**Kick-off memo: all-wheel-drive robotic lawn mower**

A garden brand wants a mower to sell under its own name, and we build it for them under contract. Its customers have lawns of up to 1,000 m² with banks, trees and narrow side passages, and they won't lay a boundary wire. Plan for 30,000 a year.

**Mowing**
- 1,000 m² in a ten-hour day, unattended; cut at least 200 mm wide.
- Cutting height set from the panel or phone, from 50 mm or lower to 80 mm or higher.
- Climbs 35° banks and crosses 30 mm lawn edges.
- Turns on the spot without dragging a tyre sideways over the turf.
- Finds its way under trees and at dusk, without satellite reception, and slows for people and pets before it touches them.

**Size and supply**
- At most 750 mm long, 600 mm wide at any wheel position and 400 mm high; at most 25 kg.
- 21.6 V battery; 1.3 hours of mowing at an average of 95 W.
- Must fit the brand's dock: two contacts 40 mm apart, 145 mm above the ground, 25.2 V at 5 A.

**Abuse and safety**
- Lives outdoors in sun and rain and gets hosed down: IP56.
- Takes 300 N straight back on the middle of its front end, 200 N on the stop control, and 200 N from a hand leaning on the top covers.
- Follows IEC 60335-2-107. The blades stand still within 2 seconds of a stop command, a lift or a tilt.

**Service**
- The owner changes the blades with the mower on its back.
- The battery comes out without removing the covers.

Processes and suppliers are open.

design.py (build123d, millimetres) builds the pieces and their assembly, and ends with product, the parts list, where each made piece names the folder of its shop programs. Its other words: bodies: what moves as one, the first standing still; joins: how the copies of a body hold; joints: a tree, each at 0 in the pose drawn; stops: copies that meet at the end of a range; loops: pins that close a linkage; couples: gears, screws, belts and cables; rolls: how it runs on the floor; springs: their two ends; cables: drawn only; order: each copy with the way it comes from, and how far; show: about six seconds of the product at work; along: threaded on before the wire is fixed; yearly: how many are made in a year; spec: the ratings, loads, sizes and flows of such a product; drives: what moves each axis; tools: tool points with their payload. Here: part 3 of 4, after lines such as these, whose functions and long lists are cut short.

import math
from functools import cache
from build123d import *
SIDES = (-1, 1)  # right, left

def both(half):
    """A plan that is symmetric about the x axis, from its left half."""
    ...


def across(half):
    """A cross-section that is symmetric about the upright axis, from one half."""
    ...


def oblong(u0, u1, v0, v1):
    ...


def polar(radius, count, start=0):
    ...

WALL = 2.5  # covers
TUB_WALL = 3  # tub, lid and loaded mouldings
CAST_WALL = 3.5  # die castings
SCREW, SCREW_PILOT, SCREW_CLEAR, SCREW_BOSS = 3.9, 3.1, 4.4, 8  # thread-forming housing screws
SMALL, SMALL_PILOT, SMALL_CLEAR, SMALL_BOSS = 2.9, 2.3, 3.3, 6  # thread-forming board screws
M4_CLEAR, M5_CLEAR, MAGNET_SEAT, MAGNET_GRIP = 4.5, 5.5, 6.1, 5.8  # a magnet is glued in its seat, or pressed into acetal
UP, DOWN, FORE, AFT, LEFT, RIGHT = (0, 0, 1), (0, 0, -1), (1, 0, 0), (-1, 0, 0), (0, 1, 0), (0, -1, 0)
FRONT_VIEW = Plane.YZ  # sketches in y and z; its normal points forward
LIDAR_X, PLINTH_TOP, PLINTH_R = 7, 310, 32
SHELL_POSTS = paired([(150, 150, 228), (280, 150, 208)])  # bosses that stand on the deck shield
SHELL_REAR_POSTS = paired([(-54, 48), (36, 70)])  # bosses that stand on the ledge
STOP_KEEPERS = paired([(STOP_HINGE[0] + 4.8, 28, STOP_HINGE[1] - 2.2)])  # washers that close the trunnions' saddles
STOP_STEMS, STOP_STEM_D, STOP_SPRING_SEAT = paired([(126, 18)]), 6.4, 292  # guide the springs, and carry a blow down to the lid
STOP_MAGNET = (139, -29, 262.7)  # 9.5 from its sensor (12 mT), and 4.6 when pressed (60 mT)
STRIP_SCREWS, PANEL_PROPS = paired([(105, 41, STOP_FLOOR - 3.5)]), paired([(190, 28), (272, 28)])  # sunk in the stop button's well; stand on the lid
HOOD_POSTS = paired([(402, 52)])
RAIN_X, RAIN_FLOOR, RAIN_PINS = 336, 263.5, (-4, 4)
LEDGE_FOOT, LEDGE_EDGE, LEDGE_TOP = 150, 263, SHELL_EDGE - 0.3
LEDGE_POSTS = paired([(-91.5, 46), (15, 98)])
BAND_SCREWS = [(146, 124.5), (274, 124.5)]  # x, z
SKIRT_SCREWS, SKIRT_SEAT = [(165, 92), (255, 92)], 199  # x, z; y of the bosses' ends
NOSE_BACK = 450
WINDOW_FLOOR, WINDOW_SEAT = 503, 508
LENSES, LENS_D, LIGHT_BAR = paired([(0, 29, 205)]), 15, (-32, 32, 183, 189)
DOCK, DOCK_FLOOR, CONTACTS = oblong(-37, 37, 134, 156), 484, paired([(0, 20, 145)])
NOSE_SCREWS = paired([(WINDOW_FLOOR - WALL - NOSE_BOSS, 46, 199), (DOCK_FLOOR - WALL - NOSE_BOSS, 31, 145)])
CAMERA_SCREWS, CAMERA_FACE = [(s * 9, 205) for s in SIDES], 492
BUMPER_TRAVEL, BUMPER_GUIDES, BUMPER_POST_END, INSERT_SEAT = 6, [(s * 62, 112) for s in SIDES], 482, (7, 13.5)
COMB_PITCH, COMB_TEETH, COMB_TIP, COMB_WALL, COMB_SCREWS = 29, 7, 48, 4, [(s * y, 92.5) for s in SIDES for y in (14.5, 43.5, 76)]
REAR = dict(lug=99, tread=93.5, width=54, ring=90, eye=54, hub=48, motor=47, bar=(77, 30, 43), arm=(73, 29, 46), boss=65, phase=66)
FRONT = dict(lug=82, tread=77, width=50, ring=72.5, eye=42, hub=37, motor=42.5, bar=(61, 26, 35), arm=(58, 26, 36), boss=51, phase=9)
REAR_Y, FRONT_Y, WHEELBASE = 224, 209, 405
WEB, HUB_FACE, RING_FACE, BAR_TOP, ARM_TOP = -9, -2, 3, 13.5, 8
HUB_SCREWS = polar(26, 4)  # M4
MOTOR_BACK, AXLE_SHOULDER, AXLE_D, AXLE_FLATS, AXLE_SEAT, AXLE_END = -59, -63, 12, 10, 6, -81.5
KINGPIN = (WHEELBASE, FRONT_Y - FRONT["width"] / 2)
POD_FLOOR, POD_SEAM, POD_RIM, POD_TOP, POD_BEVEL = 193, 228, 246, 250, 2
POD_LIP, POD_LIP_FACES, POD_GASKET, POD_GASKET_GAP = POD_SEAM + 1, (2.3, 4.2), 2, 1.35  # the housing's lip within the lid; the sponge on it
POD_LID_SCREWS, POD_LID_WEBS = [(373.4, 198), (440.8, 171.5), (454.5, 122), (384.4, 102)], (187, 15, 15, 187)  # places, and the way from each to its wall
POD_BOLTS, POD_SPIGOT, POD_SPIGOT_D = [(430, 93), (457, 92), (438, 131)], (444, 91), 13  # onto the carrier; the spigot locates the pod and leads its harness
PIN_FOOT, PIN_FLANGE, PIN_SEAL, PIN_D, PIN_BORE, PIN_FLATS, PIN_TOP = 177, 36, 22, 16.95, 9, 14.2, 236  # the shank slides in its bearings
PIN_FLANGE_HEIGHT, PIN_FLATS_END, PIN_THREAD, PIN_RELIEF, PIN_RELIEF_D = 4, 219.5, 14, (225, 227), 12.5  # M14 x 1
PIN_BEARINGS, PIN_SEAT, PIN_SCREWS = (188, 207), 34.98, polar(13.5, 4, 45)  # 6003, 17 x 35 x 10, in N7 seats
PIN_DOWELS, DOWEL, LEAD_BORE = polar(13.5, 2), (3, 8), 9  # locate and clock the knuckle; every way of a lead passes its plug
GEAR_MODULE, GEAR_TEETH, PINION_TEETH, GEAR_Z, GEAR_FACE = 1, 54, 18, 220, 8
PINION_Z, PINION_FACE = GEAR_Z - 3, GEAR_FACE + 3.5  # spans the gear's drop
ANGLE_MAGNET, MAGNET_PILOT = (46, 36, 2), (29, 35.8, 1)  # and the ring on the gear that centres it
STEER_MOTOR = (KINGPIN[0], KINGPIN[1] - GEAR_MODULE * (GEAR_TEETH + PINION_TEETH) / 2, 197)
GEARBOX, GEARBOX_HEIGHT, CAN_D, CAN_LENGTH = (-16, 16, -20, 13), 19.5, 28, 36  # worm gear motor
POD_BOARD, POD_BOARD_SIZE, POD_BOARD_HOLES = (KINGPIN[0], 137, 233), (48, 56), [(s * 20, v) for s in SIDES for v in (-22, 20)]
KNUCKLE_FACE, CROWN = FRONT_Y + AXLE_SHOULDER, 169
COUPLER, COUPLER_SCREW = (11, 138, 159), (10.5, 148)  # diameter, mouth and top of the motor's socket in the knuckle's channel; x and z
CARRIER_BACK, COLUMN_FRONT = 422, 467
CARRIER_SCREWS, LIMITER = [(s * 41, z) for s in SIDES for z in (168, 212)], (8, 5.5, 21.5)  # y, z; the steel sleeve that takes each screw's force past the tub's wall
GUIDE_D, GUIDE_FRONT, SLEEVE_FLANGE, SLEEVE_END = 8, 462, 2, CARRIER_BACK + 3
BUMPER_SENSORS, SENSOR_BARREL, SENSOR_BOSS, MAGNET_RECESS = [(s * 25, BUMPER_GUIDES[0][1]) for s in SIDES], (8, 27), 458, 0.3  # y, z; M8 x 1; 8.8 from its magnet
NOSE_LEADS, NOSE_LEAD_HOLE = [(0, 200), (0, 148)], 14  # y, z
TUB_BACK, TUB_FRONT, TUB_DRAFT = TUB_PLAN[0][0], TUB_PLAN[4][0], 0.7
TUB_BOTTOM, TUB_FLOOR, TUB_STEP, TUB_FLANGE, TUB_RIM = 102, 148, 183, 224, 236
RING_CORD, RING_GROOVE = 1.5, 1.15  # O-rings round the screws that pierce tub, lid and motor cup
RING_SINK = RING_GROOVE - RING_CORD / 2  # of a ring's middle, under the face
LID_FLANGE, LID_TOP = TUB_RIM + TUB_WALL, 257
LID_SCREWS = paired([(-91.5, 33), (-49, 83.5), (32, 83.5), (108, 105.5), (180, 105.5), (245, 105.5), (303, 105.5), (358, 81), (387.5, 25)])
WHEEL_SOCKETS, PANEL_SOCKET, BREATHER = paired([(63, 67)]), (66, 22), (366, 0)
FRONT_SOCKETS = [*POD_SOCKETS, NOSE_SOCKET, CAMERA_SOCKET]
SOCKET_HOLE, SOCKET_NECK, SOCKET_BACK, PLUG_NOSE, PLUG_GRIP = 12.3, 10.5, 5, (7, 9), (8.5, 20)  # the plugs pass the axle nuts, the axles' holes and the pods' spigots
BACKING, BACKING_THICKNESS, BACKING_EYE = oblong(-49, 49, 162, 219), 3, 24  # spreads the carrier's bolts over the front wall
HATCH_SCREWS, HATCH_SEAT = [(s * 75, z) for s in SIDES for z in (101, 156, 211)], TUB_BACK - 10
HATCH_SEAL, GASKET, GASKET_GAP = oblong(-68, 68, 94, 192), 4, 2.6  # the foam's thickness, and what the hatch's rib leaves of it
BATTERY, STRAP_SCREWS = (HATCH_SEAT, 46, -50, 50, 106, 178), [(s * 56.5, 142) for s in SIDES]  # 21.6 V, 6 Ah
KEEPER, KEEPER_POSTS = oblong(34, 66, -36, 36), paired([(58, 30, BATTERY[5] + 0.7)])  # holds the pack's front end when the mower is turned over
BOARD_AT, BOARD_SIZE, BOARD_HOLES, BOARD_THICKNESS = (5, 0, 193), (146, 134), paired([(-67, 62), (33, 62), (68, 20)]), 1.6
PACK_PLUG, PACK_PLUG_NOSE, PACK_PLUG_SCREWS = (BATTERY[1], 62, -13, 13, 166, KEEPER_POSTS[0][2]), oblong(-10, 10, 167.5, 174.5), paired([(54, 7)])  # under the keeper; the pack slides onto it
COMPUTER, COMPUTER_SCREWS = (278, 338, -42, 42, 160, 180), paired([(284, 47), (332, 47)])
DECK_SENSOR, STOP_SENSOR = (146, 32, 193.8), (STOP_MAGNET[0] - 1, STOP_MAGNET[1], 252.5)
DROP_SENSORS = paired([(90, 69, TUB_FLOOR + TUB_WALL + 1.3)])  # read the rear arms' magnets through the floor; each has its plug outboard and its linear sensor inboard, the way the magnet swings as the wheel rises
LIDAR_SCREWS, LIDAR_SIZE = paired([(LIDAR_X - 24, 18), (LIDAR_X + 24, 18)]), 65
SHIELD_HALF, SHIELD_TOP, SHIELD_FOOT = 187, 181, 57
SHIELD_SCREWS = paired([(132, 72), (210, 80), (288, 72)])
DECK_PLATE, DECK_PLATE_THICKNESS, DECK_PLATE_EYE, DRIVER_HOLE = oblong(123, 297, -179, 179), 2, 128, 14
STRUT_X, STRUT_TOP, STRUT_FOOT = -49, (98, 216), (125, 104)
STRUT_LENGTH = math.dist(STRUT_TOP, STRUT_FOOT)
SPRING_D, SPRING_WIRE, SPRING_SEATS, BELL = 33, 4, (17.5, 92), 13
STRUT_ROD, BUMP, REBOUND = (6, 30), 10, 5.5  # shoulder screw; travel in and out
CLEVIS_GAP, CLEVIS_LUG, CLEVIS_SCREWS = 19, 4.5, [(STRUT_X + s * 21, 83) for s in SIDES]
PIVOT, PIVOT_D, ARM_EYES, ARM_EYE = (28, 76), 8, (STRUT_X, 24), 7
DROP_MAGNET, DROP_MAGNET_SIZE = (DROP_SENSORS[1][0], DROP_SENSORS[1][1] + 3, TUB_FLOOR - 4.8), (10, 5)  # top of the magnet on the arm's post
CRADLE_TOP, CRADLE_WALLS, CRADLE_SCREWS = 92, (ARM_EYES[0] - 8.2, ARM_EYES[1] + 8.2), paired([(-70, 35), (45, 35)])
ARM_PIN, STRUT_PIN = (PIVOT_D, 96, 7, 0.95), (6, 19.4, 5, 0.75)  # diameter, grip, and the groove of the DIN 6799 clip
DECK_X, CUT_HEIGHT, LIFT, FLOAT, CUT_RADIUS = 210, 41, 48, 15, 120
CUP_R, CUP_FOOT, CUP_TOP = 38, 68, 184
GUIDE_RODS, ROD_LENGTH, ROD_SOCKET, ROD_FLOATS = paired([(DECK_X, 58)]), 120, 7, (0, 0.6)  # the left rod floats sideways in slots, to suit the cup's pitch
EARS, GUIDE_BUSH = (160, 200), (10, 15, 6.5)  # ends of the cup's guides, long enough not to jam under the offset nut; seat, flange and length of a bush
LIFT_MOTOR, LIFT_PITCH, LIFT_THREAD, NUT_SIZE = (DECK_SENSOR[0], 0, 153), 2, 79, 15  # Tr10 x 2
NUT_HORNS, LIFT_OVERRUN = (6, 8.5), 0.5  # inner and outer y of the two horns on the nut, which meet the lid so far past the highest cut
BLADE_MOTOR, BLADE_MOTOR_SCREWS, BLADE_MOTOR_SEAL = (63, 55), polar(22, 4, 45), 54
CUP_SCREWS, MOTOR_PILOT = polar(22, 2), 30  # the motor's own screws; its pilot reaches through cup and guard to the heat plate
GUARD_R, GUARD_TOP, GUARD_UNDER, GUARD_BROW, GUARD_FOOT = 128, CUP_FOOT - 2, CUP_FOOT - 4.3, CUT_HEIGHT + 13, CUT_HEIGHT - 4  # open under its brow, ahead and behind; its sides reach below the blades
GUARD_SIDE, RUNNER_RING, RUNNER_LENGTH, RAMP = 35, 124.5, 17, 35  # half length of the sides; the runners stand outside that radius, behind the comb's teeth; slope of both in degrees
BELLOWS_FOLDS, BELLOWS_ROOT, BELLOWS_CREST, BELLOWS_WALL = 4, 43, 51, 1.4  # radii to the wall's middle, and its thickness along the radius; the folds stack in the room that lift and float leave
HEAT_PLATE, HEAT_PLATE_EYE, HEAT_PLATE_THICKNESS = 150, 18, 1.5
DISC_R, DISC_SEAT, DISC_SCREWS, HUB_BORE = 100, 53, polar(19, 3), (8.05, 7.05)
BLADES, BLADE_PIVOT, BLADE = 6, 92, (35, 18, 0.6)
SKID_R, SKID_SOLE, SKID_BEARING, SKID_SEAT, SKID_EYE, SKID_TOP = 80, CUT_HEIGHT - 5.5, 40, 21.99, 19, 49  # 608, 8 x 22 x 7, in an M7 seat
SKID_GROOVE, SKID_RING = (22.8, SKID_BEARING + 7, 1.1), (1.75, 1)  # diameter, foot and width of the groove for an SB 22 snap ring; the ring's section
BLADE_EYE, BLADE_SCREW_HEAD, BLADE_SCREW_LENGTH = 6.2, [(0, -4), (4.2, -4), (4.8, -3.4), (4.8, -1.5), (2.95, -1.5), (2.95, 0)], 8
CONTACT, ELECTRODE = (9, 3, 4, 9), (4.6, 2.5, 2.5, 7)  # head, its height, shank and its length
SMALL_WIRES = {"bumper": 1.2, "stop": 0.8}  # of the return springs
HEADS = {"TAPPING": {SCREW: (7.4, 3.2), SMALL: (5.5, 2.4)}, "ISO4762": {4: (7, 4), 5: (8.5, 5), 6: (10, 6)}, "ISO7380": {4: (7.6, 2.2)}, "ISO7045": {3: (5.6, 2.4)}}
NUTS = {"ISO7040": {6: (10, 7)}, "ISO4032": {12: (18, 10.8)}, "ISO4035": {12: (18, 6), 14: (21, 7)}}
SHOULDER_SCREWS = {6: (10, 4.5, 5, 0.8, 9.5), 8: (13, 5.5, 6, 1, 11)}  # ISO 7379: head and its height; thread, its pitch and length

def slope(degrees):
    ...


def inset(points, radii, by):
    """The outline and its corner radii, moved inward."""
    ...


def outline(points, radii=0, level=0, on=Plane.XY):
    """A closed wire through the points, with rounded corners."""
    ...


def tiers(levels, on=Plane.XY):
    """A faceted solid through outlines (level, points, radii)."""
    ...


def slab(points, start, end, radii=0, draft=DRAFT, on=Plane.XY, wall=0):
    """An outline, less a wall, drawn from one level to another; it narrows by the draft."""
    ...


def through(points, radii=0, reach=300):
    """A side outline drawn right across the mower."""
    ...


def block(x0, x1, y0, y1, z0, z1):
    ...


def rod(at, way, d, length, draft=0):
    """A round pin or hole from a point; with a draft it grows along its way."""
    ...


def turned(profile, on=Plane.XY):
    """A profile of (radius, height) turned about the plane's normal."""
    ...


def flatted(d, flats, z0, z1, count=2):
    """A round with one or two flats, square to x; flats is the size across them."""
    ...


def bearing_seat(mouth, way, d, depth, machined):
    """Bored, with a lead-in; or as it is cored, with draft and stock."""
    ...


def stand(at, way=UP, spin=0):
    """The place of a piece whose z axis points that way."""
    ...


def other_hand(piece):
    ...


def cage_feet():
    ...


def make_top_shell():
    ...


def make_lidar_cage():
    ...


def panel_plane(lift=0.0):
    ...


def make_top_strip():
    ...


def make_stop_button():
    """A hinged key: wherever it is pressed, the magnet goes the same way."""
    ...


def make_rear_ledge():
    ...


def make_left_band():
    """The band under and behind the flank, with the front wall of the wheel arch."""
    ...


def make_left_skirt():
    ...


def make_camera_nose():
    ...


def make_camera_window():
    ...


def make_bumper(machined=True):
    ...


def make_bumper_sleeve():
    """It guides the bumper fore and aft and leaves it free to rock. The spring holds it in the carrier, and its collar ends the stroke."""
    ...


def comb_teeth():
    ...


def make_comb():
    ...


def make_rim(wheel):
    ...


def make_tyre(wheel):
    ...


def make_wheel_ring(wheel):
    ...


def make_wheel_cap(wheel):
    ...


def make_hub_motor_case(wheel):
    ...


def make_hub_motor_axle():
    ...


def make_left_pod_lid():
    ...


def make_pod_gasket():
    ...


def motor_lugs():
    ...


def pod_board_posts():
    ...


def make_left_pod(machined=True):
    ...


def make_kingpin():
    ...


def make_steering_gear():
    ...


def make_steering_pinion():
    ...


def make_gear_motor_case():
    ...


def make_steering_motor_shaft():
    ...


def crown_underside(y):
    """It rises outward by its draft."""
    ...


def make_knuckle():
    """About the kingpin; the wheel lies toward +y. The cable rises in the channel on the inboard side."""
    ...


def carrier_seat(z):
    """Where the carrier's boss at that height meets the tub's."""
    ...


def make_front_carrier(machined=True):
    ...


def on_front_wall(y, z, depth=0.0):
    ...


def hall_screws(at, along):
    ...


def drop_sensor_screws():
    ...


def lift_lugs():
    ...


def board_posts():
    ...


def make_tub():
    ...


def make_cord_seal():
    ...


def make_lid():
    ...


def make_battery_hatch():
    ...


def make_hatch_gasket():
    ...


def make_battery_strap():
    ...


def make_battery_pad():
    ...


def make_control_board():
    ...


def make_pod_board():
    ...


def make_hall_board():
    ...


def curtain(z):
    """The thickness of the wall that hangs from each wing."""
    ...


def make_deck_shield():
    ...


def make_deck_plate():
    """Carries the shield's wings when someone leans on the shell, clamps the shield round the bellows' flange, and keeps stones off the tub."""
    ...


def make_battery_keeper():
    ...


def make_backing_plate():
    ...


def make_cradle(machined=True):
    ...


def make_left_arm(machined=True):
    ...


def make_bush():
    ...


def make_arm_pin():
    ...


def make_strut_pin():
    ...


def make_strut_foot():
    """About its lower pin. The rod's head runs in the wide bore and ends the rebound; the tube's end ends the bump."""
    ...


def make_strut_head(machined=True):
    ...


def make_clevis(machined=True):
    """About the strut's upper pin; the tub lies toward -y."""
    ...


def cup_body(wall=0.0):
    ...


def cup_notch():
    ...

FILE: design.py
def make_motor_cup():
    fork, under = LIFT_MOTOR[0] - DECK_X, CUP_TOP - TUB_WALL
    floor, ring = CUP_FOOT + TUB_WALL, (BLADE_MOTOR_SEAL + RING_CORD) / 2
    ends = [(0, y, z, way) for _, y in GUIDE_RODS for z, way in zip(EARS, (UP, DOWN))]
    with BuildPart() as cup:
        add([cup_body(), slab(both([(fork - 10, 15), (-34, 26), (-9, 67), (9, 67), (36, 24), (44, 7)]), CUP_TOP, under, (3, 20, 8, 8, 20, 4, 4, 20, 8, 8, 20, 3))])
        add([rod((x, y, z), way, GUIDE_BUSH[1], abs(CUP_TOP - z), 0.6) for x, y, z, way in ends])
        # two webs to each guide, and a rib along each prong of the fork
        add([slab(oblong(x - 1.3, x + 1.3, s * 37, s * 55), CUP_TOP, z, draft=0.6) for s in SIDES for x in (-5, 5) for z in (EARS[0] + 4, CUP_TOP + 5)])
        add([slab(oblong(x, -35, s * 12.2, s * 14.6), CUP_TOP, z) for s in SIDES for x, z in ((fork - 8, under - 4), (fork + 7, CUP_TOP + 5))])
        add([cup_body(TUB_WALL), cup_notch(), slab(oblong(fork - 20, fork + 9, -NUT_SIZE / 2 - 0.3, NUT_SIZE / 2 + 0.3), under - 1, CUP_TOP + 1, 1, 0)], mode=Mode.SUBTRACT)
        add([rod((x, y, z), way, GUIDE_BUSH[0] + 0.1, GUIDE_BUSH[2] + 0.2) for x, y, z, way in ends], mode=Mode.SUBTRACT)
        add([rod((x, y, CUP_TOP), -Vector(way), 8.8, abs(CUP_TOP - z), 0.6) for x, y, z, way in ends], mode=Mode.SUBTRACT)
        add(turned(oblong(ring - 1.05, ring + 1.05, floor - RING_GROOVE, floor)), mode=Mode.SUBTRACT)
        add([rod((x, y, CUP_FOOT), UP, d, TUB_WALL) for x, y, d in [(0, 0, MOTOR_PILOT + 0.2), *((x, y, M4_CLEAR) for x, y in BLADE_MOTOR_SCREWS + CUP_SCREWS)]], mode=Mode.SUBTRACT)
    return cup.part


def lift_nut_core():
    return rod((0, 0, CUP_TOP - 10), UP, 7.3, 70, 0.55)


def make_lift_nut(machined=True):
    """The cup's fork rests on the lower flange, and floats up as far as the upper one, whose arm carries the magnet for the lowest place. Its horns end the lift."""
    seat, stop, half = CUP_TOP - TUB_WALL, CUP_TOP + FLOAT, NUT_SIZE / 2
    (inner, outer), tip = NUT_HORNS, LID_TOP - TUB_WALL - LIFT - LIFT_OVERRUN
    section = across([(inner, stop + 3), (inner, tip), (outer, tip), (outer, stop + 3), (11.5, stop + 3), (11.5, stop), (half, stop), (half, seat), (11.5, seat), (11.5, seat - 3.5)])
    with BuildPart() as nut:
        add([slab(section, 0, s * half, 0, 0.6, FRONT_VIEW) for s in SIDES])
        add(block(-9, 9, -9, 9, seat, stop) - rod((0, 0, seat), UP, NUT_SIZE + 2, stop - seat), mode=Mode.SUBTRACT)
        add([slab(oblong(10, DECK_SENSOR[1] + 5.5, stop, stop + 3), 0, s * 5.5, 0, 0.6, FRONT_VIEW) for s in SIDES])
        if machined:
            add([rod((0, 0, seat - 5), UP, 10, 30), rod((0, DECK_SENSOR[1], stop), UP, MAGNET_GRIP, 3)], mode=Mode.SUBTRACT)
    return nut.part


def make_lift_screw():
    with BuildPart() as screw:
        add([rod((0, 0, 8.1), UP, 8, GEARBOX_HEIGHT + 0.5 - 8.1), rod((0, 0, GEARBOX_HEIGHT + 0.5), UP, 10, LIFT_THREAD)])
    return screw.part


def bellows_wall(offset):
    """One face of the bellows' folds, from the guard up to the tub."""
    low, high, flanks = CUP_FOOT + 2, TUB_FLOOR - 4, 2 * BELLOWS_FOLDS
    return [((BELLOWS_CREST if k % 2 else BELLOWS_ROOT) + offset, low + (high - low) * k / flanks) for k in range(flanks + 1)]


def make_bellows():
    half = BELLOWS_WALL / 2
    inner, outer = BELLOWS_ROOT - half, BELLOWS_ROOT + half
    with BuildPart() as bellows:
        with BuildSketch(Plane.XZ):
            Polygon((29, GUARD_TOP), (outer, GUARD_TOP), *bellows_wall(half), (outer, TUB_FLOOR - 2.4), (58, TUB_FLOOR - 2.4), (58, TUB_FLOOR), (inner, TUB_FLOOR), *reversed(bellows_wall(-half)), (inner, GUARD_TOP + 2.4), (29, GUARD_TOP + 2.4), align=None)
        revolve(axis=Axis.Z)
    return bellows.part


def runner(y):
    """A ramp that lifts the deck over what has passed under the comb."""
    heel = math.sqrt(RUNNER_RING ** 2 - max(abs(y) - 1.7, 0) ** 2)
    tip, rise = heel + RUNNER_LENGTH, (RUNNER_LENGTH - 1) * slope(RAMP)
    blade = oblong(heel, tip, y - 1.7, y + 1.7)
    side = [(heel - 1, GUARD_FOOT), (heel + 1, GUARD_FOOT), (tip + 1, GUARD_FOOT + rise + slope(RAMP)), (tip + 1, GUARD_BROW + 1), (heel - 1, GUARD_BROW + 5)]
    return slab(blade, GUARD_BROW, GUARD_FOOT).fuse(slab(blade, GUARD_BROW, GUARD_BROW + 6)) & through(side)


def make_blade_guard():
    top, under, brow, foot, hub = GUARD_TOP, GUARD_UNDER, GUARD_BROW, GUARD_FOOT, MOTOR_PILOT / 2 + 0.2
    run = (brow - foot) / slope(RAMP)
    with BuildPart() as guard:
        with BuildSketch(Plane.XZ):
            Polygon((hub, CUP_FOOT), (28, CUP_FOOT), (28.2, top), (108, top), (GUARD_R, brow + 1), (GUARD_R + 0.05, brow), (GUARD_R - 0.25, foot), (GUARD_R - 2.5, foot), (GUARD_R - 2.8, brow - 0.5),
                    (107.3, under), (hub, under), align=None)
        revolve(axis=Axis.Z)
        # grass comes in standing at the front, and clippings leave at the rear
        add([through([(s * GUARD_SIDE, foot), (s * (GUARD_SIDE + run), brow), (s * 150, brow), (s * 150, foot - 1), (s * GUARD_SIDE, foot - 1)]) for s in SIDES], mode=Mode.SUBTRACT)
        add([runner(y) for y in comb_teeth()])
        with PolarLocations(0, 12):
            add(slab(oblong(60, 107, -1, 1), top - 1, CUP_FOOT))
        with Locations(*BLADE_MOTOR_SCREWS):
            Hole(M4_CLEAR / 2)
        with Locations(*CUP_SCREWS):
            Hole(4.2)
    return guard.part


def heat_plate_holes():
    return [(0, 0, HEAT_PLATE_EYE), *((x, y, M4_CLEAR) for x, y in BLADE_MOTOR_SCREWS)]


def make_heat_plate():
    """It lies on the motor's pilot, with paste, in the disc's draught: 0.75 W/K, or 30 K at the motor's rated loss of 22 W."""
    with BuildPart() as plate:
        with BuildSketch():
            Circle(HEAT_PLATE / 2)
            for x, y, d in heat_plate_holes():
                with Locations((x, y)):
                    Circle(d / 2, mode=Mode.SUBTRACT)
        extrude(amount=HEAT_PLATE_THICKNESS)
    return plate.part


def make_blade_motor_case():
    (d, length), face = BLADE_MOTOR, CUP_FOOT + TUB_WALL
    with BuildPart() as case:
        add(turned([(5.1, GUARD_UNDER), (MOTOR_PILOT / 2 - 0.5, GUARD_UNDER), (MOTOR_PILOT / 2, GUARD_UNDER + 0.5), (MOTOR_PILOT / 2, face), (d / 2, face), (d / 2, face + length - 3), (d / 2 - 3, face + length), (0, face + length), (0, face + 40), (5.1, face + 40)]))
        add([rod((x, y, face), UP, 4, 9) for x, y in BLADE_MOTOR_SCREWS + CUP_SCREWS], mode=Mode.SUBTRACT)
    return case.part


def make_blade_motor_shaft():
    shoulder, end = DISC_SEAT + 8, SKID_BEARING + 0.4
    with BuildPart() as shaft:
        add([rod((0, 0, shoulder), UP, 10, CUP_FOOT + TUB_WALL + 39.9 - shoulder), flatted(8, 7, end, shoulder, 1)])
        add(rod((0, 0, end), UP, 4, 12), mode=Mode.SUBTRACT)
    return shaft.part

def make_disc_hub(machined=True):
    with BuildPart() as hub:
        with BuildSketch(Plane.XZ):
            Polygon((0, SKID_BEARING + 7), (5.9, SKID_BEARING + 7), (6, SKID_BEARING + 8), (7.9, SKID_BEARING + 8), (8, DISC_SEAT), (25, DISC_SEAT), (24.8, DISC_SEAT + 6), (8, DISC_SEAT + 6), (7.9, DISC_SEAT + 8), (0, DISC_SEAT + 8), align=None)
        revolve(axis=Axis.Z)
        if machined:
            add(flatted(*HUB_BORE, SKID_BEARING, DISC_SEAT + 10, 1), mode=Mode.SUBTRACT)
            with Locations(*DISC_SCREWS):
                Hole(2)
    return hub.part


def make_blade_disc():
    rim = CUT_HEIGHT + 1.5
    with BuildPart() as disc:
        with BuildSketch(Plane.XZ):
            Polygon((8.1, DISC_SEAT), (40, DISC_SEAT), (72, rim + 3), (DISC_R - 2.5, rim + 3), (DISC_R - 2.3, rim + 7), (DISC_R - 0.2, rim + 7), (DISC_R, rim), (71.5, rim), (39.5, DISC_SEAT - 3), (8.1, DISC_SEAT - 3), align=None)
        revolve(axis=Axis.Z)
        with PolarLocations(0, BLADES):
            add([rod((BLADE_PIVOT, 0, rim + 1), UP, 10, 8, -1), slab(oblong(45, BLADE_PIVOT - 4, -1.1, 1.1), rim + 1, DISC_SEAT - 1) - rod((0, 0, DISC_SEAT - 2), DOWN, 80, 12, 76.5)])
        with PolarLocations(BLADE_PIVOT, BLADES):
            add(rod((0, 0, rim), UP, 5, 10), mode=Mode.SUBTRACT)
        with Locations(*DISC_SCREWS):
            Hole(M4_CLEAR / 2)
    return disc.part


def blade_outline():
    """About the pivot; the tips run on the cutting circle."""
    tip = round(math.sqrt(CUT_RADIUS ** 2 - (BLADE[1] / 2) ** 2) - BLADE_PIVOT, 1)
    return oblong(tip - BLADE[0], tip, -BLADE[1] / 2, BLADE[1] / 2)


def make_blade():
    half, thickness = BLADE[1] / 2, BLADE[2]
    bevel = thickness / slope(20)
    with BuildPart() as blade:
        with BuildSketch(Plane.YZ.offset(blade_outline()[0][0])):
            Polygon((-half, 0), (half, 0), (half - bevel, thickness), (bevel - half, thickness), align=None)
        extrude(amount=BLADE[0])
        Hole(BLADE_EYE / 2)
    return blade.part


def make_blade_screw():
    """The blade swings on the shoulder, which bears on the insert at z = 0."""
    with BuildPart() as screw:
        with BuildSketch(Plane.XZ):
            Polygon(*BLADE_SCREW_HEAD, (1.55, 0), (1.55, 1.1), (2, 1.1), (2, BLADE_SCREW_LENGTH - 0.5), (1.5, BLADE_SCREW_LENGTH), (0, BLADE_SCREW_LENGTH), align=None)
        revolve(axis=Axis.Z)
        with BuildSketch(Plane.XY.offset(-4)):
            RegularPolygon(1.5, 6, major_radius=False)
        extrude(amount=2.2, mode=Mode.SUBTRACT)
    return screw.part


def make_skid_disc(machined=True):
    """The ground pushes it against its bearing by the shoulder below; it hangs by the snap ring above."""
    sole, (groove, groove_foot, groove_width) = SKID_SOLE, SKID_GROOVE
    with BuildPart() as skid:
        with BuildSketch(Plane.XZ):
            Polygon((0, sole), (SKID_R - 6, sole), (SKID_R, sole + 2.4), (SKID_R - 0.1, sole + 4.2), (SKID_R - 1.5, sole + 4.2), (SKID_R - 6.5, sole + 2.2), (14, sole + 2.2), (13.7, SKID_TOP), (0, SKID_TOP), align=None)
        revolve(axis=Axis.Z)
        with PolarLocations(0, 6):
            add(slab(oblong(13, 58, -1, 1), sole + 1, sole + 6, draft=2))
        add(bearing_seat((0, 0, SKID_TOP), DOWN, SKID_SEAT, SKID_TOP - SKID_BEARING, machined), mode=Mode.SUBTRACT)
        if machined:
            Hole(SKID_EYE / 2)
            add(rod((0, 0, groove_foot), UP, groove, groove_width), mode=Mode.SUBTRACT)
    return skid.part


# ---------------------------------------------------------------- small made parts
def stud_profile(head, height, d, length):
    return [(0, height), (head / 2 - 0.5, height), (head / 2, height - 0.5), (head / 2, 0), (d / 2, 0), (d / 2, 0.4 - length), (d / 2 - 0.4, -length), (0, -length)]


def stud(sizes):
    with BuildPart() as pin:
        with BuildSketch(Plane.XZ):
            Polygon(*stud_profile(*sizes), align=None)
        revolve(axis=Axis.Z)
    return pin.part


def make_charge_contact():
    return stud(CONTACT)


def make_rain_electrode():
    return stud(ELECTRODE)


def tube(outer, inner, length):
    with BuildPart() as ring:
        Cylinder(outer / 2, length, align=(Align.CENTER, Align.CENTER, Align.MIN))
        if inner:
            Hole(inner / 2)
    return ring.part


def make_strut_spring():
    return tube(SPRING_D, SPRING_D - 2 * SPRING_WIRE, SPRING_SEATS[1] - SPRING_SEATS[0])


def make_bumper_spring():
    return tube(12, 12 - 2 * SMALL_WIRES["bumper"], BUMPER_POST_END - GUIDE_FRONT)


def make_stop_spring():
    return tube(12, 12 - 2 * SMALL_WIRES["stop"], STOP_SPRING_SEAT - LID_TOP)


# ---------------------------------------------------------------- bought parts
@cache
def screw(standard, d, length):
    head, height = HEADS[standard][d]
    point, tip = (0.8 * d, 0.1 * d) if standard == "TAPPING" else (0.12 * d, 0.38 * d)
    crown = {"ISO4762": [(head / 2, 0.9 * height), (0.45 * head, height)], "ISO7380": [(head / 2, 0.15 * height), (0.45 * head, 0.4 * height), (0.2 * head, height)]}
    with BuildPart() as part:
        add(turned([(0, -length), (tip, -length), (d / 2, point - length), (d / 2, 0), (head / 2, 0), *crown.get(standard, [(head / 2, 0.5 * height), (0.3 * head, height)]), (0, height)]))
        with BuildSketch(Plane.XY.offset(height)):
            if standard in crown:
                RegularPolygon(0.4 * d if standard == "ISO4762" else 0.3 * d, 6, major_radius=False)
            else:
                Rectangle(0.55 * head, 0.12 * head)
                Rectangle(0.12 * head, 0.55 * head)
        extrude(amount=-0.55 * height, mode=Mode.SUBTRACT)
    return part.part


def shoulder_screw(d, length):
    """ISO 7379, along -z from under its head."""
    head, height, core, _, reach = SHOULDER_SCREWS[d]
    with BuildPart() as part:
        add(turned([(0, height), (head / 2, height), (head / 2, 0), (d / 2, 0), (d / 2, -length), (core / 2, -length), (core / 2, 0.5 - length - reach), (core / 2 - 0.5, -length - reach), (0, -length - reach)]))
        with BuildSketch(Plane.XY.offset(height)):
            RegularPolygon(d / 4, 6, major_radius=False)
        extrude(amount=-0.55 * height, mode=Mode.SUBTRACT)
    return part.part


@cache
def nut(standard, d):
    flats, height = NUTS[standard][d]
    with BuildPart() as part:
        with BuildSketch():
            RegularPolygon(flats / 2, 6, major_radius=False)
            Circle(d / 2, mode=Mode.SUBTRACT)
        extrude(amount=height)
    return part.part


def e_clip(groove, outside, thickness):
    with BuildPart() as part:
        with BuildSketch():
            Circle(outside / 2)
            Circle(groove / 2, mode=Mode.SUBTRACT)
            with Locations((outside / 2, 0)):
                Rectangle(outside, 0.85 * groove, mode=Mode.SUBTRACT)
        extrude(amount=thickness)
    return part.part


def snap_ring(groove, width, thickness):
    with BuildPart() as part:
        with BuildSketch():
            Circle(groove / 2)
            Circle(groove / 2 - width, mode=Mode.SUBTRACT)
            with Locations((groove / 2, 0)):
                Rectangle(groove / 2, groove / 4, mode=Mode.SUBTRACT)
        extrude(amount=thickness)
    return part.part


def socket():
    """Fitted from inside: its flange and O-ring bear on the wall at z = 0, and its neck goes out through it."""
    bore, depth = PLUG_NOSE
    with BuildPart() as part:
        add(turned([(0, SOCKET_BACK), (5.5, SOCKET_BACK), (5.5, 0), (6, 0), (6, -SOCKET_NECK), (bore / 2 + 0.5, -SOCKET_NECK), (bore / 2, 0.5 - SOCKET_NECK), (bore / 2, depth - SOCKET_NECK), (0, depth - SOCKET_NECK)]))
        with BuildSketch():
            RegularPolygon(7.5, 6, major_radius=False)
        extrude(amount=3.5)
    return part.part


def plug():
    """Its shoulder lies on the socket's mouth at z = 0."""
    (nose, depth), (grip, length) = PLUG_NOSE, PLUG_GRIP
    return turned([(0, depth), (nose / 2 - 0.5, depth), (nose / 2, depth - 0.5), (nose / 2, 0), (grip / 2, 0), (grip / 2, 7 - length), (3, -length), (0, -length)])


def coupler_axis():
    """Its y, from the kingpin."""
    return KNUCKLE_FACE - KINGPIN[1] - AXLE_SEAT - COUPLER[0] / 2 - 0.2


def coupler():
    (d, mouth, top), (x, z), web = COUPLER, COUPLER_SCREW, KNUCKLE_FACE - KINGPIN[1] - AXLE_SEAT
    with BuildPart() as part:
        add([rod((0, coupler_axis(), mouth), UP, d, top - mouth), block(-2, x + 4, web - 2, web, z - 4, z + 4)])
        add([rod((0, coupler_axis(), mouth), UP, *PLUG_NOSE), rod((x, web, z), RIGHT, SMALL_CLEAR, 2)], mode=Mode.SUBTRACT)
    return part.part


def bung(bore, lead, length, draft=0):
    """A seal that is moulded onto a lead, 0.9 larger than its bore."""
    r = bore / 2 + 0.45
    return turned([(lead / 2, 0), (r - 0.8, 0), (r, 1.5), (r + length * slope(draft), length), (lead / 2, length)])


def lip_seal():
    """Its back stops on the bearing's outer ring."""
    return turned([(PIN_SEAL / 2, 0), (17.5, 0), (17.5, 5), (15, 5), (PIN_SEAL / 2, 2)])


def bumper_sensor():
    d, length = SENSOR_BARREL
    with BuildPart() as part:
        add(rod((0, 0, 0), DOWN, d, length))
        with BuildSketch():
            RegularPolygon(5.5, 6, major_radius=False)
        extrude(amount=5)
    return part.part


def guide_rod():
    return turned([(0, 0), (3.2, 0), (4, 0.8), (4, ROD_LENGTH - 0.8), (3.2, ROD_LENGTH), (0, ROD_LENGTH)])


def pack_plug():
    with BuildPart() as part:
        add([block(*PACK_PLUG), tiers([(BATTERY[1] - x, *inset(PACK_PLUG_NOSE, 0, by)) for x, by in ((0, 0), (6, 0), (8, 1.5))], FRONT_VIEW)])
        add([rod((x, y, PACK_PLUG[5]), DOWN, SMALL_PILOT, 10) for x, y in PACK_PLUG_SCREWS], mode=Mode.SUBTRACT)
    return part.part


def bearing_rings(bore, outside, width):
    split = round(bore + 0.32 * (outside - bore), 1)
    return tube(split, bore, width), tube(outside, split + 0.1, width)


def o_ring(bore):
    return Solid.make_torus((bore + RING_CORD) / 2, RING_CORD / 2)


def guide_bush():
    seat, flange, length = GUIDE_BUSH
    return turned([(4.05, 1), (flange / 2, 1), (flange / 2, 0), (seat / 2, 0), (seat / 2, -length), (4.05, -length)])


def insert(d, length):
    return turned([(d / 2, 0), (d / 2 + 0.5, 0), (d / 2 + 0.5, -length), (d / 2, -length)])


def grommet(hole, bore, wall):
    r = hole / 2
    return turned([(bore / 2, 1.5), (r + 2, 1.5), (r + 2, 0), (r, 0), (r, -wall), (r + 1.2, -wall), (r, -wall - 2), (bore / 2, -wall - 2)])


def breather():
    return turned([(0, 4), (6, 4), (7, 3), (7, 0), (3.95, 0), (3.95, -TUB_WALL), (4.4, -TUB_WALL), (3.6, -6), (2.8, -6), (2.8, 0), (2, 0), (2, 2), (0, 2)])


def battery():
    with BuildPart() as pack:
        add(block(*BATTERY))
        fillet(pack.edges().filter_by(Axis.X), 5)
        chamfer(pack.faces().sort_by(Axis.X)[-1].edges(), 1.5)
        add(slab(PACK_PLUG_NOSE, BATTERY[1], BATTERY[1] - 8.5, 0, 0, FRONT_VIEW, -0.3), mode=Mode.SUBTRACT)
    return pack.part


def computer():
    x0, x1, y0, y1, z0, z1 = COMPUTER
    with BuildPart() as module:
        add([block(x0, x1, y0, y1, z0, z1 - 8), block(x0, x1, y0 - 9, y1 + 9, z0, z0 + 1.6), *(block(x0 + 14, x1 - 14, y - 1, y + 1, z1 - 8, z1) for y in range(-36, 37, 6))])
        add([rod((x, y, z0), UP, SMALL_CLEAR, 2) for x, y in COMPUTER_SCREWS], mode=Mode.SUBTRACT)
    return module.part


def lidar_body():
    half = LIDAR_SIZE / 2
    with BuildPart() as body:
        add(tiers([(z, *inset(oblong(-half, half, -half, half), 10, by)) for z, by in ((0, 0), (33, 0), (39, 5))]))
        add(rod((0, 0, 39), UP, 41, PLINTH_TOP - LID_TOP - 39))
        add([rod((x - LIDAR_X, y, 0), UP, 3, 7) for x, y in LIDAR_SCREWS] + [turned([(11.7, 0), (14.3, 0), (14.3, 1.5), (11.7, 1.5)])], mode=Mode.SUBTRACT)
    return body.part


def lidar_dome():
    with BuildPart() as dome:
        with BuildSketch(Plane.XZ):
            add(Face(outline([(0, 0), (20, 0), (20, 21), (0, 21)], (0, 0, 17, 0))))
        revolve(axis=Axis.Z)
    return dome.part


def camera():
    with BuildPart() as module:
        add([slab(oblong(-35, 35, 194, 214), CAMERA_FACE - 4, CAMERA_FACE, 5, 0, FRONT_VIEW), slab(oblong(-30, 30, 181, 196), CAMERA_FACE - 4, CAMERA_FACE, 2, 0, FRONT_VIEW)])
        add([rod((CAMERA_FACE, y, z), FORE, LENS_D, WINDOW_FLOOR + 2.5 - CAMERA_FACE) for _, y, z in LENSES])
        add([rod((WINDOW_FLOOR + 1.5, y, z), FORE, 8, 2) for _, y, z in LENSES] + [rod((CAMERA_FACE - 4, y, z), FORE, SMALL_CLEAR, 4) for y, z in CAMERA_SCREWS], mode=Mode.SUBTRACT)
    return module.part


def light_bar():
    """Two slats."""
    y0, y1, z0, z1 = LIGHT_BAR
    with BuildPart() as bar:
        add(slab(oblong(*LIGHT_BAR), CAMERA_FACE, WINDOW_FLOOR + 2, 2, 0, FRONT_VIEW))
        add(block(WINDOW_FLOOR, WINDOW_FLOOR + 2, y0, y1, (z0 + z1) / 2 - 0.8, (z0 + z1) / 2 + 0.8), mode=Mode.SUBTRACT)
    return bar.part


def display():
    with BuildPart() as part:
        add(tiers([(0, oblong(4, 79, -42, 42), 4), (2, oblong(4, 79, -42, 42), 4), (4, oblong(7, 76, -39, 39), 3)], panel_plane()))
        add([slab(oblong(u, u + 7, -40, 40), 1, height, 2, 15, panel_plane()) for u, height in ((5, 9), (71, 7))])  # the bezel's raised ends
    return part.part


def keypad():
    with BuildPart() as part:
        add(slab(oblong(79, 124, -40, 40), 0, 2, (1, 11, 11, 1), 0, panel_plane()))
        add([slab(oblong(90, 114, y - 10, y + 10), 2, 2.8, 4, 20, panel_plane()) for y in (-25, 0, 25)])
    return part.part


# ---------------------------------------------------------------- places
def wheel_places(wheel, x, y):
    return [stand((x, s * y, wheel["lug"]), (0, s, 0), -s * wheel["phase"]) for s in SIDES]


def rear_wheels():
    return wheel_places(REAR, 0, REAR_Y)


def front_wheels():
    return wheel_places(FRONT, WHEELBASE, FRONT_Y)


def axle_places(wheel, x, y):
    return [stand((x, s * y, wheel["lug"]), (0, s, 0)) for s in SIDES]


def sided(x, y, z=0):
    """A place on each side; the right one is turned half round."""
    return [Pos(x, s * y, z) * Rot(0, 0, 90 - 90 * s) for s in SIDES]


def by_side(spots):
    return [(x, s * y, *rest) for s in SIDES for x, y, *rest in spots]


def strut_way(s):
    return Vector(0, s * (STRUT_TOP[0] - STRUT_FOOT[0]), STRUT_TOP[1] - STRUT_FOOT[1]).normalized()


def struts():
    return [stand((STRUT_X, s * STRUT_FOOT[0], STRUT_FOOT[1]), strut_way(s)) for s in SIDES]


def arm_angle(stroke):
    """How far the left arm rises when its strut is pushed in by the stroke."""
    arm, mast = math.dist(PIVOT, STRUT_FOOT), math.dist(PIVOT, STRUT_TOP)
    between = lambda length: math.degrees(math.acos((arm ** 2 + mast ** 2 - length ** 2) / (2 * arm * mast)))
    return round(between(STRUT_LENGTH) - between(STRUT_LENGTH - stroke), 2)


def strut_swing(stroke):
    """How far the left strut then turns on its arm."""
    arm, mast = math.dist(PIVOT, STRUT_FOOT), math.dist(PIVOT, STRUT_TOP)
    between = lambda length: math.degrees(math.acos((arm ** 2 + length ** 2 - mast ** 2) / (2 * arm * length)))
    return round(between(STRUT_LENGTH) - between(STRUT_LENGTH - stroke), 2)


def wall_way(way=1):
    return Vector(1, 0, -slope(TUB_DRAFT)).normalized() * way


def socket_places():
    """On the inner face of the wall: right and left wheel, right and left pod, nose, camera, panel."""
    return [*(Pos(x, y, TUB_FLOOR + TUB_WALL) for x, y in WHEEL_SOCKETS), *(stand(on_front_wall(y, z, TUB_WALL), wall_way(-1)) for y, z in FRONT_SOCKETS), stand((*PANEL_SOCKET, LID_TOP - TUB_WALL), DOWN)]


def lots(places, piece):
    return [place * piece for place in places]


def driven(spots, head, piece):
    """Screws whose heads bear at the spots and look one way."""
    return [stand(spot, head) * piece for spot in spots]


if __name__ == "__main__":
    wheels = rear_wheels() + front_wheels()
    axles = axle_places(REAR, 0, REAR_Y) + axle_places(FRONT, WHEELBASE, FRONT_Y)
    kingpins, deck = sided(*KINGPIN), Pos(DECK_X, 0, 0)
    steering_motors = sided(*STEER_MOTOR)
    pinion_phase = Rot(0, 0, 180 / PINION_TEETH)
    lift_motor = Pos(*LIFT_MOTOR) * Rot(0, 0, -90)
    blade_pivots = [deck * Rot(0, 0, 360 * k / BLADES) * Pos(BLADE_PIVOT, 0, CUT_HEIGHT) for k in range(BLADES)]
    short_screw, housing_screw, long_screw = (screw("TAPPING", SCREW, length) for length in (9.5, 13, 25))
    board_screw, long_board_screw = screw("TAPPING", SMALL, 9.5), screw("TAPPING", SMALL, 13)
    kingpin_inner, kingpin_outer = bearing_rings(17, 35, 10)
    skid_inner, skid_outer = bearing_rings(8, 22, 7)
    left_band, left_skirt, left_pod, left_pod_lid, left_arm = make_left_band(), make_left_skirt(), make_left_pod(), make_left_pod_lid(), make_left_arm()
    gear_motor, hall_board, bush, magnet = make_gear_motor_case(), make_hall_board(), make_bush(), tube(6, 0, 3)
    sockets, stub_screw = socket_places(), screw("TAPPING", SMALL, 6.5)
    mouths = [place * Pos(0, 0, -SOCKET_NECK) for place in sockets]
    assembly = Compound(children=[
        Location() * make_tub(),  # Tub-1
        Location() * make_cord_seal(),  # Cord seal-1
        Location() * make_lid(),  # Lid-1
        *driven([(x, y, LID_FLANGE) for x, y in LID_SCREWS], UP, housing_screw),  # Lid screw
        *lots(sockets[:4], socket()),  # Drive socket
        *lots(sockets[4:], socket()),  # Signal socket
        *lots([place * stand((0, 0, -TUB_WALL), DOWN, 30) for place in sockets], nut("ISO4035", 12)),  # Socket nut
        *lots(mouths[:4] + [k * Pos(0, coupler_axis(), COUPLER[1]) for k in kingpins], plug()),  # Drive plug
        *lots(mouths[4:], plug()),  # Signal plug
        stand((*BREATHER, TUB_BOTTOM), DOWN) * breather(),  # Breather-1
        stand((BATTERY[1] - 1, 0, 128), FORE) * make_battery_pad(),  # Battery pad-1
        Pos(0, 0, KEEPER_POSTS[0][2]) * make_battery_keeper(),  # Battery keeper-1
        *driven([(x, y, z + 1.5) for x, y, z in KEEPER_POSTS], UP, board_screw),  # Keeper screw
        Location() * pack_plug(),  # Pack plug-1
        *driven([(x, y, PACK_PLUG[5] + 1.5) for x, y in PACK_PLUG_SCREWS], UP, board_screw),  # Pack plug screw
        Location() * battery(),  # Battery-1
        stand((HATCH_SEAT, 0, STRAP_SCREWS[0][1]), AFT) * make_battery_strap(),  # Battery strap-1
        *driven([(HATCH_SEAT - 1.5, y, z) for y, z in STRAP_SCREWS], AFT, short_screw),  # Strap screw
        stand((TUB_BACK - GASKET, 0, 0), FORE) * make_hatch_gasket(),  # Hatch gasket-1
        Location() * make_battery_hatch(),  # Battery hatch-1
        *driven([(HATCH_SEAT - TUB_WALL, y, z) for y, z in HATCH_SCREWS], AFT, housing_screw),  # Hatch screw
        Pos(*BOARD_AT) * make_control_board(),  # Control board-1
        *driven([(x, y, z + BOARD_THICKNESS) for x, y, z in board_posts()], UP, board_screw),  # Control board screw
        Location() * computer(),  # Computer-1
        *driven([(x, y, COMPUTER[4] + BOARD_THICKNESS) for x, y in COMPUTER_SCREWS], UP, board_screw),  # Computer screw
        *lots([stand(DECK_SENSOR, DOWN, 90), stand(STOP_SENSOR, DOWN), *(stand(at, UP, s * 90) for s, at in zip(SIDES, DROP_SENSORS))], hall_board),  # Hall board
        *driven(hall_screws(DECK_SENSOR, FORE), UP, board_screw),  # Hall board screw
        *driven([(x, y, z - BOARD_THICKNESS) for x, y, z in hall_screws(STOP_SENSOR, LEFT)], DOWN, board_screw),  # Hall board screw
        *driven([(x, y, z + BOARD_THICKNESS) for x, y, z in drop_sensor_screws()], UP, stub_screw),  # Drop sensor screw
        *driven(by_side([DROP_MAGNET]), DOWN, tube(DROP_MAGNET_SIZE[0], 0, DROP_MAGNET_SIZE[1])),  # Drop magnet
        *driven([(NOSE_BACK - CAST_WALL, y, z) for y, z in BUMPER_SENSORS], AFT, bumper_sensor()),  # Bumper sensor
        *lots([Pos(*DECK_SENSOR[:2], CUP_TOP + FLOAT), Pos(*STOP_MAGNET), *(stand((BUMPER_POST_END + MAGNET_RECESS, y, z), FORE) for y, z in BUMPER_SENSORS)], magnet),  # Magnet
        Pos(LIDAR_X, 0, LID_TOP) * lidar_body(),  # Lidar-1
        Pos(LIDAR_X, 0, PLINTH_TOP) * lidar_dome(),  # Lidar dome-1
        Pos(LIDAR_X, 0, LID_TOP + 1) * Solid.make_torus(13, 1),  # Lidar seal-1
        *driven([(x, y, LID_TOP - RING_SINK) for x, y in LIDAR_SCREWS], UP, o_ring(3)),  # Lidar screw seal
        *driven([(x, y, LID_TOP - TUB_WALL) for x, y in LIDAR_SCREWS], DOWN, screw("ISO7045", 3, 8)),  # Lidar screw
        Location() * make_top_shell(),  # Top shell-1
        *driven([(x, y, z - TUB_WALL) for x, y, z in SHELL_POSTS] + [(x, y, LEDGE_TOP - WALL) for x, y in SHELL_REAR_POSTS], DOWN, housing_screw),  # Shell screw
        Pos(LIDAR_X, 0, 0) * make_lidar_cage(),  # Lidar cage-1
        *driven([(x, y, PLINTH_TOP - WALL) for x, y in cage_feet()], DOWN, board_screw),  # Cage screw
        Location() * make_rear_ledge(),  # Rear ledge-1
        *driven([(x, y, TUB_FLANGE) for x, y in LEDGE_POSTS[:2]], DOWN, long_screw),  # Apron screw
        *driven([(x, y, TUB_RIM) for x, y in LEDGE_POSTS[2:]], DOWN, housing_screw),  # Ledge screw
        Location() * make_top_strip(),  # Top strip-1
        *driven(STRIP_SCREWS, UP, housing_screw),  # Strip screw
        *driven([(x, y, TUB_FLANGE) for x, y in HOOD_POSTS], DOWN, housing_screw),  # Hood screw
        Location() * display(),  # Display-1
        Location() * keypad(),  # Keypad-1
        *driven([(RAIN_X, y, RAIN_FLOOR) for y in RAIN_PINS], UP, make_rain_electrode()),  # Rain electrode
        Location() * make_stop_button(),  # Stop button-1
        *driven([(x, y, LID_TOP) for x, y in STOP_STEMS], UP, make_stop_spring()),  # Stop spring
        *driven(STOP_KEEPERS, DOWN, tube(12, 4.3, 1)),  # Stop washer
        *driven([(x, y, z - 1) for x, y, z in STOP_KEEPERS], DOWN, stub_screw),  # Stop screw
        Location() * make_deck_shield(),  # Deck shield-1
        Pos(0, 0, TUB_FLOOR - TUB_WALL - DECK_PLATE_THICKNESS) * make_deck_plate(),  # Deck plate-1
        *driven([(x, y, TUB_FLOOR - TUB_WALL - DECK_PLATE_THICKNESS) for x, y in SHIELD_SCREWS], DOWN, screw("TAPPING", SCREW, 16)),  # Shield screw
        Location() * other_hand(left_band),  # Right band-1
        Location() * left_band,  # Left band-1
        Location() * other_hand(left_skirt),  # Right skirt-1
        Location() * left_skirt,  # Left skirt-1
        *[stand((x, s * (SHIELD_HALF - curtain(z + 3.7)), z), (0, -s, 0)) * housing_screw for s in SIDES for x, z in BAND_SCREWS],  # Band screw
        *[stand((x, s * (SHIELD_HALF - curtain(z + 3.7)), z), (0, -s, 0)) * long_screw for s in SIDES for x, z in SKIRT_SCREWS],  # Skirt screw
        *driven([(carrier_seat(z), y, z) for y, z in CARRIER_SCREWS], AFT, tube(*LIMITER)),  # Carrier sleeve
        *driven([(carrier_seat(z) - RING_SINK, y, z) for y, z in CARRIER_SCREWS], FORE, o_ring(LIMITER[0])),  # Carrier screw seal
        Location() * make_front_carrier(),  # Front carrier-1
        *driven([(NOSE_BACK, y, z) for y, z in NOSE_LEADS], FORE, grommet(NOSE_LEAD_HOLE, 10, CAST_WALL)),  # Nose grommet
        stand(on_front_wall(0, 0, TUB_WALL + BACKING_THICKNESS), wall_way()) * make_backing_plate(),  # Backing plate-1
        *driven([on_front_wall(y, z - 4.25, TUB_WALL + BACKING_THICKNESS)[:2] + (z,) for y, z in CARRIER_SCREWS], AFT, screw("ISO4762", 5, 35)),  # Carrier screw
        Location() * make_camera_nose(),  # Camera nose-1
        *driven([(x - CAST_WALL, y, z) for x, y, z in NOSE_SCREWS], AFT, housing_screw),  # Nose screw
        Location() * make_camera_window(),  # Camera window-1
        Location() * camera(),  # Camera-1
        Location() * light_bar(),  # Light bar-1
        *driven([(CAMERA_FACE - 4, y, z) for y, z in CAMERA_SCREWS], AFT, board_screw),  # Camera screw
        *driven([(DOCK_FLOOR, y, z) for _, y, z in CONTACTS], FORE, make_charge_contact()),  # Charge contact
        Location() * make_comb(),  # Comb-1
        *driven([(NOSE_BACK + COMB_WALL, y, z) for y, z in COMB_SCREWS], FORE, housing_screw),  # Comb screw
        Location() * make_bumper(),  # Bumper-1
        *driven([(BUMPER_POST_END, y, z) for y, z in BUMPER_GUIDES], AFT, insert(6, 12)),  # Bumper insert
        *driven([(CARRIER_BACK, y, z) for y, z in BUMPER_GUIDES], AFT, shoulder_screw(GUIDE_D, BUMPER_POST_END - CARRIER_BACK)),  # Bumper guide
        *lots([Pos(0, y, z) for y, z in BUMPER_GUIDES], make_bumper_sleeve()),  # Bumper sleeve
        *driven([(GUIDE_FRONT, y, z) for y, z in BUMPER_GUIDES], FORE, make_bumper_spring()),  # Bumper spring
        Location() * other_hand(left_pod),  # Right pod-1
        Location() * left_pod,  # Left pod-1
        *driven([(x, y, POD_FLOOR + TUB_WALL) for x, y in by_side(POD_BOLTS)], UP, tube(7.2, 4.1, 1)),  # Pod bolt seal
        *driven([(x, y, POD_FLOOR + TUB_WALL + 1) for x, y in by_side(POD_BOLTS)], UP, screw("ISO4762", 4, 12)),  # Pod bolt
        *driven(by_side([(*POD_SPIGOT, POD_FLOOR - 8)]), UP, bung(LEAD_BORE, 5, 8 + TUB_WALL, 1.5)),  # Harness seal
        *lots([Pos(0, 0, POD_LIP + POD_GASKET) * Rot(180, 0, 0), Pos(0, 0, POD_LIP)], make_pod_gasket()),  # Pod gasket
        *driven([(x, y, POD_LIP - RING_SINK) for x, y in by_side(POD_LID_SCREWS)], UP, o_ring(3)),  # Pod screw seal
        Location() * other_hand(left_pod_lid),  # Right pod lid-1
        Location() * left_pod_lid,  # Left pod lid-1
        *driven([(x, y, POD_SEAM - TUB_WALL) for x, y in by_side(POD_LID_SCREWS)], DOWN, long_board_screw),  # Pod lid screw
        *lots([k * Pos(0, 0, z) for k in kingpins for z in PIN_BEARINGS], kingpin_outer),  # Kingpin bearing
        *lots([k * Pos(0, 0, z) for k in kingpins for z in PIN_BEARINGS], kingpin_inner),  # Kingpin inner ring
        *lots([k * Pos(0, 0, PIN_BEARINGS[0] + 10) for k in kingpins], tube(PIN_SEAL, 17.2, PIN_BEARINGS[1] - PIN_BEARINGS[0] - 10)),  # Kingpin spacer
        *lots([k * Pos(0, 0, PIN_BEARINGS[0] - 5) for k in kingpins], lip_seal()),  # Lip seal
        *lots(kingpins, make_kingpin()),  # Kingpin
        *lots([k * Pos(0, 0, PIN_BEARINGS[0]) for k in kingpins], bung(PIN_BORE, 4, 10)),  # Kingpin seal
        *lots([k * Pos(x, y, PIN_FOOT + PIN_FLANGE_HEIGHT - DOWEL[1]) for k in kingpins for x, y in PIN_DOWELS], tube(DOWEL[0], 0, DOWEL[1])),  # Kingpin dowel
        *lots([k * Pos(0, 0, GEAR_Z) for k in kingpins], make_steering_gear()),  # Steering gear
        *lots([k * Pos(0, 0, GEAR_Z + GEAR_FACE) for k in kingpins], nut("ISO4035", PIN_THREAD)),  # Kingpin nut
        *lots([k * Pos(0, 0, GEAR_Z + GEAR_FACE) for k in kingpins], tube(*ANGLE_MAGNET)),  # Angle magnet
        *lots(steering_motors, gear_motor),  # Steering motor
        *lots([m * pinion_phase for m in steering_motors], make_steering_motor_shaft()),  # Steering motor shaft

        *lots([m * pinion_phase * Pos(0, 0, PINION_Z - STEER_MOTOR[2]) for m in steering_motors], make_steering_pinion()),  # Steering pinion
        *driven([(x, y, z + 2.5) for x, y, z in by_side(motor_lugs())], UP, board_screw),  # Steering motor screw
        *lots(sided(*POD_BOARD), make_pod_board()),  # Pod board
        *driven([(x, y, z + BOARD_THICKNESS) for x, y, z in by_side(pod_board_posts())], UP, board_screw),  # Pod board screw
        *lots(kingpins, make_knuckle()),  # Knuckle
        *lots(kingpins, coupler()),  # Motor socket
        *lots([k * stand((COUPLER_SCREW[0], KNUCKLE_FACE - KINGPIN[1] - AXLE_SEAT - 2, COUPLER_SCREW[1]), RIGHT) for k in kingpins], stub_screw),  # Motor socket screw
        *lots([k * stand((x, y, crown_underside(y - 3.8)), DOWN) for k in kingpins for x, y in PIN_SCREWS], screw("ISO7380", 4, 12)),  # Knuckle screw
        *lots(wheels[:2], make_hub_motor_case(REAR)),  # Rear hub motor
        *lots(wheels[2:], make_hub_motor_case(FRONT)),  # Front hub motor
        *lots(axles[:2], make_hub_motor_axle()),  # Rear motor axle
        *lots(axles[2:], make_hub_motor_axle()),  # Front motor axle
        *lots([a * stand((0, 0, AXLE_SHOULDER - AXLE_SEAT), DOWN) for a in axles], nut("ISO4032", AXLE_D)),  # Axle nut
        *lots(wheels[:2], make_rim(REAR)),  # Rear rim
        *lots(wheels[2:], make_rim(FRONT)),  # Front rim
        *lots(wheels[:2], make_tyre(REAR)),  # Rear tyre
        *lots(wheels[2:], make_tyre(FRONT)),  # Front tyre
        *lots([w * Pos(x, y, HUB_FACE) for w in wheels for x, y in HUB_SCREWS], screw("ISO7380", 4, 10)),  # Rim screw
        *lots(wheels[:2], make_wheel_ring(REAR)),  # Rear ring
        *lots(wheels[2:], make_wheel_ring(FRONT)),  # Front ring
        *lots(wheels[:2], make_wheel_cap(REAR)),  # Rear cap
        *lots(wheels[2:], make_wheel_cap(FRONT)),  # Front cap
        *lots([w * stand((x, y, WEB), DOWN) for w, size in zip(wheels, (REAR, REAR, FRONT, FRONT)) for x, y in polar(size["boss"], 2)], long_board_screw),  # Cap screw
        Location() * make_cradle(),  # Cradle-1
        *driven([(x, y, CRADLE_TOP - 4) for x, y in CRADLE_SCREWS], DOWN, housing_screw),  # Cradle screw
        Location() * other_hand(left_arm),  # Right arm-1
        Location() * left_arm,  # Left arm-1
        *[stand((x + way * ARM_EYE / 2, s * PIVOT[0], PIVOT[1]), (way, 0, 0)) * bush for s in SIDES for x, way in zip(ARM_EYES, SIDES)],  # Bush
        *driven([(CRADLE_WALLS[0] - 3.3, s * PIVOT[0], PIVOT[1]) for s in SIDES], AFT, make_arm_pin()),  # Arm pin
        *driven([(CRADLE_WALLS[0] - 3.3 + ARM_PIN[1], s * PIVOT[0], PIVOT[1]) for s in SIDES], FORE, e_clip(7, 14, 0.9)),  # Arm pin clip
        *lots(struts(), make_strut_foot()),  # Strut foot
        *lots(struts(), make_strut_head()),  # Strut head
        *lots([s * Pos(0, 0, SPRING_SEATS[0]) for s in struts()], make_strut_spring()),  # Strut spring
        *lots([s * stand((0, 0, SPRING_SEATS[1] - 8 - STRUT_ROD[1]), DOWN) for s in struts()], shoulder_screw(*STRUT_ROD)),  # Strut rod
        *lots([s * stand((-9.7, 0, 0), AFT) for s in struts()], make_strut_pin()),  # Strut pin
        *lots([s * stand((9.7, 0, 0), FORE) for s in struts()], e_clip(5, 11, 0.7)),  # Strut pin clip
        *lots(sided(STRUT_X, *STRUT_TOP), make_clevis()),  # Clevis
        *driven([(x, y, TUB_FLANGE - 3) for x, y in by_side(CLEVIS_SCREWS)], DOWN, housing_screw),  # Clevis screw
        *[stand((STRUT_X + way * 3.9, s * STRUT_TOP[0], STRUT_TOP[1]), (way, 0, 0)) * tube(12, 6.2, 5.5) for s in SIDES for way in SIDES],  # Strut spacer
        *driven([(STRUT_X - CLEVIS_GAP / 2 - CLEVIS_LUG - 0.05, s * STRUT_TOP[0], STRUT_TOP[1]) for s in SIDES], AFT, screw("ISO4762", 6, 40)),  # Strut bolt
        *driven([(STRUT_X + CLEVIS_GAP / 2 + CLEVIS_LUG + 0.05, s * STRUT_TOP[0], STRUT_TOP[1]) for s in SIDES], FORE, nut("ISO7040", 6)),  # Strut nut
        *driven([(x, y, TUB_FLOOR + TUB_WALL) for x, y in GUIDE_RODS], UP, guide_rod()),  # Guide rod
        lift_motor * gear_motor,  # Lift motor-1
        lift_motor * make_lift_screw(),  # Lift screw-1
        *driven([(x, y, z + 2.5) for x, y, z in lift_lugs()], UP, board_screw),  # Lift motor screw
        Pos(LIFT_MOTOR[0], 0, 0) * make_lift_nut(),  # Lift nut-1
        deck * make_motor_cup(),  # Motor cup-1
        *lots([stand((x, y, z), way) for z, way in zip(EARS, (DOWN, UP)) for x, y in GUIDE_RODS], guide_bush()),  # Guide bush
        deck * Pos(0, 0, CUP_FOOT + TUB_WALL - RING_SINK) * o_ring(BLADE_MOTOR_SEAL),  # Blade motor seal-1
        deck * make_bellows(),  # Bellows-1
        deck * make_blade_guard(),  # Blade guard-1
        deck * make_blade_motor_case(),  # Blade motor-1
        deck * make_blade_motor_shaft(),  # Blade motor shaft-1
        *driven([(DECK_X + x, y, CUP_FOOT) for x, y in CUP_SCREWS], DOWN, screw("ISO7380", 4, 10)),  # Cup screw
        deck * Pos(0, 0, GUARD_UNDER - HEAT_PLATE_THICKNESS) * make_heat_plate(),  # Heat plate-1
        *driven([(DECK_X + x, y, GUARD_UNDER - HEAT_PLATE_THICKNESS) for x, y in BLADE_MOTOR_SCREWS], DOWN, screw("ISO7380", 4, 16)),  # Blade motor screw
        deck * make_disc_hub(),  # Disc hub-1
        deck * make_blade_disc(),  # Blade disc-1
        *driven([(DECK_X + x, y, DISC_SEAT - 3) for x, y in DISC_SCREWS], DOWN, screw("ISO7380", 4, 8)),  # Disc screw
        *lots([p * stand((0, 0, 1.5), DOWN) for p in blade_pivots], insert(4, 8)),  # Blade insert
        *lots(blade_pivots, make_blade()),  # Blade
        *lots([p * Pos(0, 0, 1.5) for p in blade_pivots], make_blade_screw()),  # Blade screw
        deck * Pos(0, 0, SKID_BEARING) * skid_inner,  # Skid inner ring-1
        deck * Pos(0, 0, SKID_BEARING) * skid_outer,  # Skid bearing-1
        deck * make_skid_disc(),  # Skid disc-1
        deck * Pos(0, 0, SKID_GROOVE[1]) * snap_ring(SKID_GROOVE[0], *SKID_RING),  # Skid snap ring-1
        deck * Pos(0, 0, SKID_BEARING - 1) * tube(12, 4.3, 1),  # Spindle washer-1
